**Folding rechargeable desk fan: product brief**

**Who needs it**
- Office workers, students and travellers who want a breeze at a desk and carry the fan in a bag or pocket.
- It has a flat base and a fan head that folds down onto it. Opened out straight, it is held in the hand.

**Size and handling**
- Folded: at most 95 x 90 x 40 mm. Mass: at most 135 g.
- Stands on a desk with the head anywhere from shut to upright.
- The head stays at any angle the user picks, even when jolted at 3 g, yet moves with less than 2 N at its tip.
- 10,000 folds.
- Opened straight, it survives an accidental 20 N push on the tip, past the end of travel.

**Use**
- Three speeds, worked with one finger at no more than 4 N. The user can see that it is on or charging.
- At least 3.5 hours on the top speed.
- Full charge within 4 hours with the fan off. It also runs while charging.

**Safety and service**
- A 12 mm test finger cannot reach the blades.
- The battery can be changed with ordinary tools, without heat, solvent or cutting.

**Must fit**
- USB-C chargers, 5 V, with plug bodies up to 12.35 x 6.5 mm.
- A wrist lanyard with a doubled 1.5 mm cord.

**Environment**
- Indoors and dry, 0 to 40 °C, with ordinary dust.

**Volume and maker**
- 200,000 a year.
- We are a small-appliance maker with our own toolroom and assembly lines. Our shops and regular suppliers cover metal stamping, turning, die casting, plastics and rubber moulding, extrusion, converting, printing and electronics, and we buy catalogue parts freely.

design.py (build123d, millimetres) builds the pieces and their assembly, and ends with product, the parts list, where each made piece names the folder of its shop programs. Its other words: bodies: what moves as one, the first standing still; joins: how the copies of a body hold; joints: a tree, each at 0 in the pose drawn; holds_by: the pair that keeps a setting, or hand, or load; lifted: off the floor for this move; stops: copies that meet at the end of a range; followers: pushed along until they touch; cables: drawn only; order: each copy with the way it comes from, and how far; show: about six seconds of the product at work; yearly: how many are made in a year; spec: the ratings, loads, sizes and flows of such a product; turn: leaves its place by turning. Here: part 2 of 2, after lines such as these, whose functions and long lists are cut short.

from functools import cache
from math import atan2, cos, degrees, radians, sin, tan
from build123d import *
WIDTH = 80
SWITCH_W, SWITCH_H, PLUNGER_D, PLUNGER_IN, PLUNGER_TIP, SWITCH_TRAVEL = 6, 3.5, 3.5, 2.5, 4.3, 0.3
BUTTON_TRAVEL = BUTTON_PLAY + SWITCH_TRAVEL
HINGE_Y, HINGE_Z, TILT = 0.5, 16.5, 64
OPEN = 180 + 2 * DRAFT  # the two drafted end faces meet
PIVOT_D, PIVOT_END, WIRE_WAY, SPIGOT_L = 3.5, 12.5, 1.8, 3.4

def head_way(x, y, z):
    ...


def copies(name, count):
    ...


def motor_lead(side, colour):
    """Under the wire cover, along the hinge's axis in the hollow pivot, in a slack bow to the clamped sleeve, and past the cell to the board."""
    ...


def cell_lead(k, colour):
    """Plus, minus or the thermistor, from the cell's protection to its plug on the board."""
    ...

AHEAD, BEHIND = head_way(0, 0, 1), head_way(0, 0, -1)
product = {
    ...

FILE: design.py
    "followers": [{"joint": "click", "between": ["Switch plunger-1", "Button-1"], "toward": -1}],  # the switch's dome returns the plunger; the button keeps its play

    "stops": [
        {"joint": "fold", "at": -TILT, "between": ["Rear grille-1", "Base shell-1"]},
        {"joint": "fold", "at": OPEN - TILT, "between": ["Head frame-1", "End cap-1"]},
        {"joint": "press", "at": 0, "between": ["Button-1", "Base shell-1"]},
        {"joint": "press", "at": BUTTON_TRAVEL, "between": ["Button-1", "Switch plunger-1"]},
        {"joint": "click", "at": SWITCH_TRAVEL, "between": ["Switch plunger-1", "Switch-1"]},
    ],
    "cables": [motor_lead(-1, "red"), motor_lead(1, "black"), cell_lead(0, "red"), cell_lead(1, "black"), cell_lead(2, "white")],
    "spec": {"size": [WIDTH, None, None], "volts": 5, "watts": 5, "run_hours": 4, "grams": 110},  # 5 W is the most that the socket takes; on high the fan takes 2.3 W
    "order": [
        {"group": "fan", "steps": [
            {"put": ["Front grille-1"]},
            {"put": ["Motor-1", "Motor rotor-1"], "from": BEHIND, "travel": 20},  # then its leads are laid in the wide rib
            {"put": ["Wire cover-1"], "from": BEHIND, "travel": 12},
            {"put": ["Impeller-1"], "from": BEHIND, "travel": 20},
            {"put": ["Badge-1"], "from": AHEAD, "travel": 8}]},
        {"group": "back", "steps": [  # the motor leads are threaded through the barrel and the hollow pivot first
            {"put": ["Rear grille-1"]},
            {"put": ["Friction hinge-1", "Friction hinge shaft-1"], "from": [-1, 0, 0], "travel": 45},
            {"put": ["Hollow pivot-1"], "path": [[SPIGOT_L + 0.5, 0, 0], head_way(0, -10, 0)]}]},
        {"group": "head", "steps": [
            {"put": ["Head frame-1"]},
            {"put": ["@fan"], "from": BEHIND, "travel": 30},
            {"put": ["@back"], "from": BEHIND, "travel": 25},
            {"put": copies("Head screw", 4), "from": BEHIND, "travel": 20}]},
        {"group": "board", "steps": [
            {"put": ["Main board-1"]},
            {"put": ["Switch-1", "Switch plunger-1"], "from": [0, 0, 1], "travel": 8}]},
        {"put": ["End cap-1"]},
        {"put": ["@head"], "turn": {"at": [0, HINGE_Y, HINGE_Z], "axis": [1, 0, 0], "angle": -TILT}, "path": [[0, 6.5, 0], [0, 0, 30]]},
        {"put": ["Hinge screw-1"], "from": [0, 0, -1], "travel": 16},  # to 0.05 N m, before the head is raised
        {"put": ["Lead sleeve-1"], "from": [0, 0, 1], "travel": 3.5},  # with the head upright, so that the leads twist a quarter turn each way
        {"put": ["@board"], "from": [0, 0, 1], "travel": 20},  # the motor leads are soldered to it while it is loose
        {"put": copies("Board screw", 2), "from": [0, 0, 1], "travel": 15},
        {"put": ["Foam tape-1"], "from": [0, 0, 1], "travel": 20},
        {"put": ["Cell-1"], "from": [0, 0, 1], "travel": 14},  # and is plugged in
        {"put": ["Base shell-1"], "from": [0, 1, 0], "travel": 90},
        {"put": copies("Base screw", 2), "from": [0, 0, -1], "travel": 12},
        {"put": ["Light pipe-1"], "from": [1, 0, 0], "travel": 8},
        {"put": ["Button-1"], "from": [0, 0, 1], "travel": 8},
    ],
    "show": [
        {"move": {"fold": -TILT}, "seconds": 1},
        {"move": {"fold": 90 - TILT}, "seconds": 1.2},
        {"move": {"fold": 0}, "seconds": 0.5},
        {"move": {"press": BUTTON_TRAVEL}, "seconds": 0.2},
        {"move": {"press": 0}, "light": True, "seconds": 0.2},
        {"move": {"spin": 2880}, "seconds": 3, "steady": True},
    ],
}
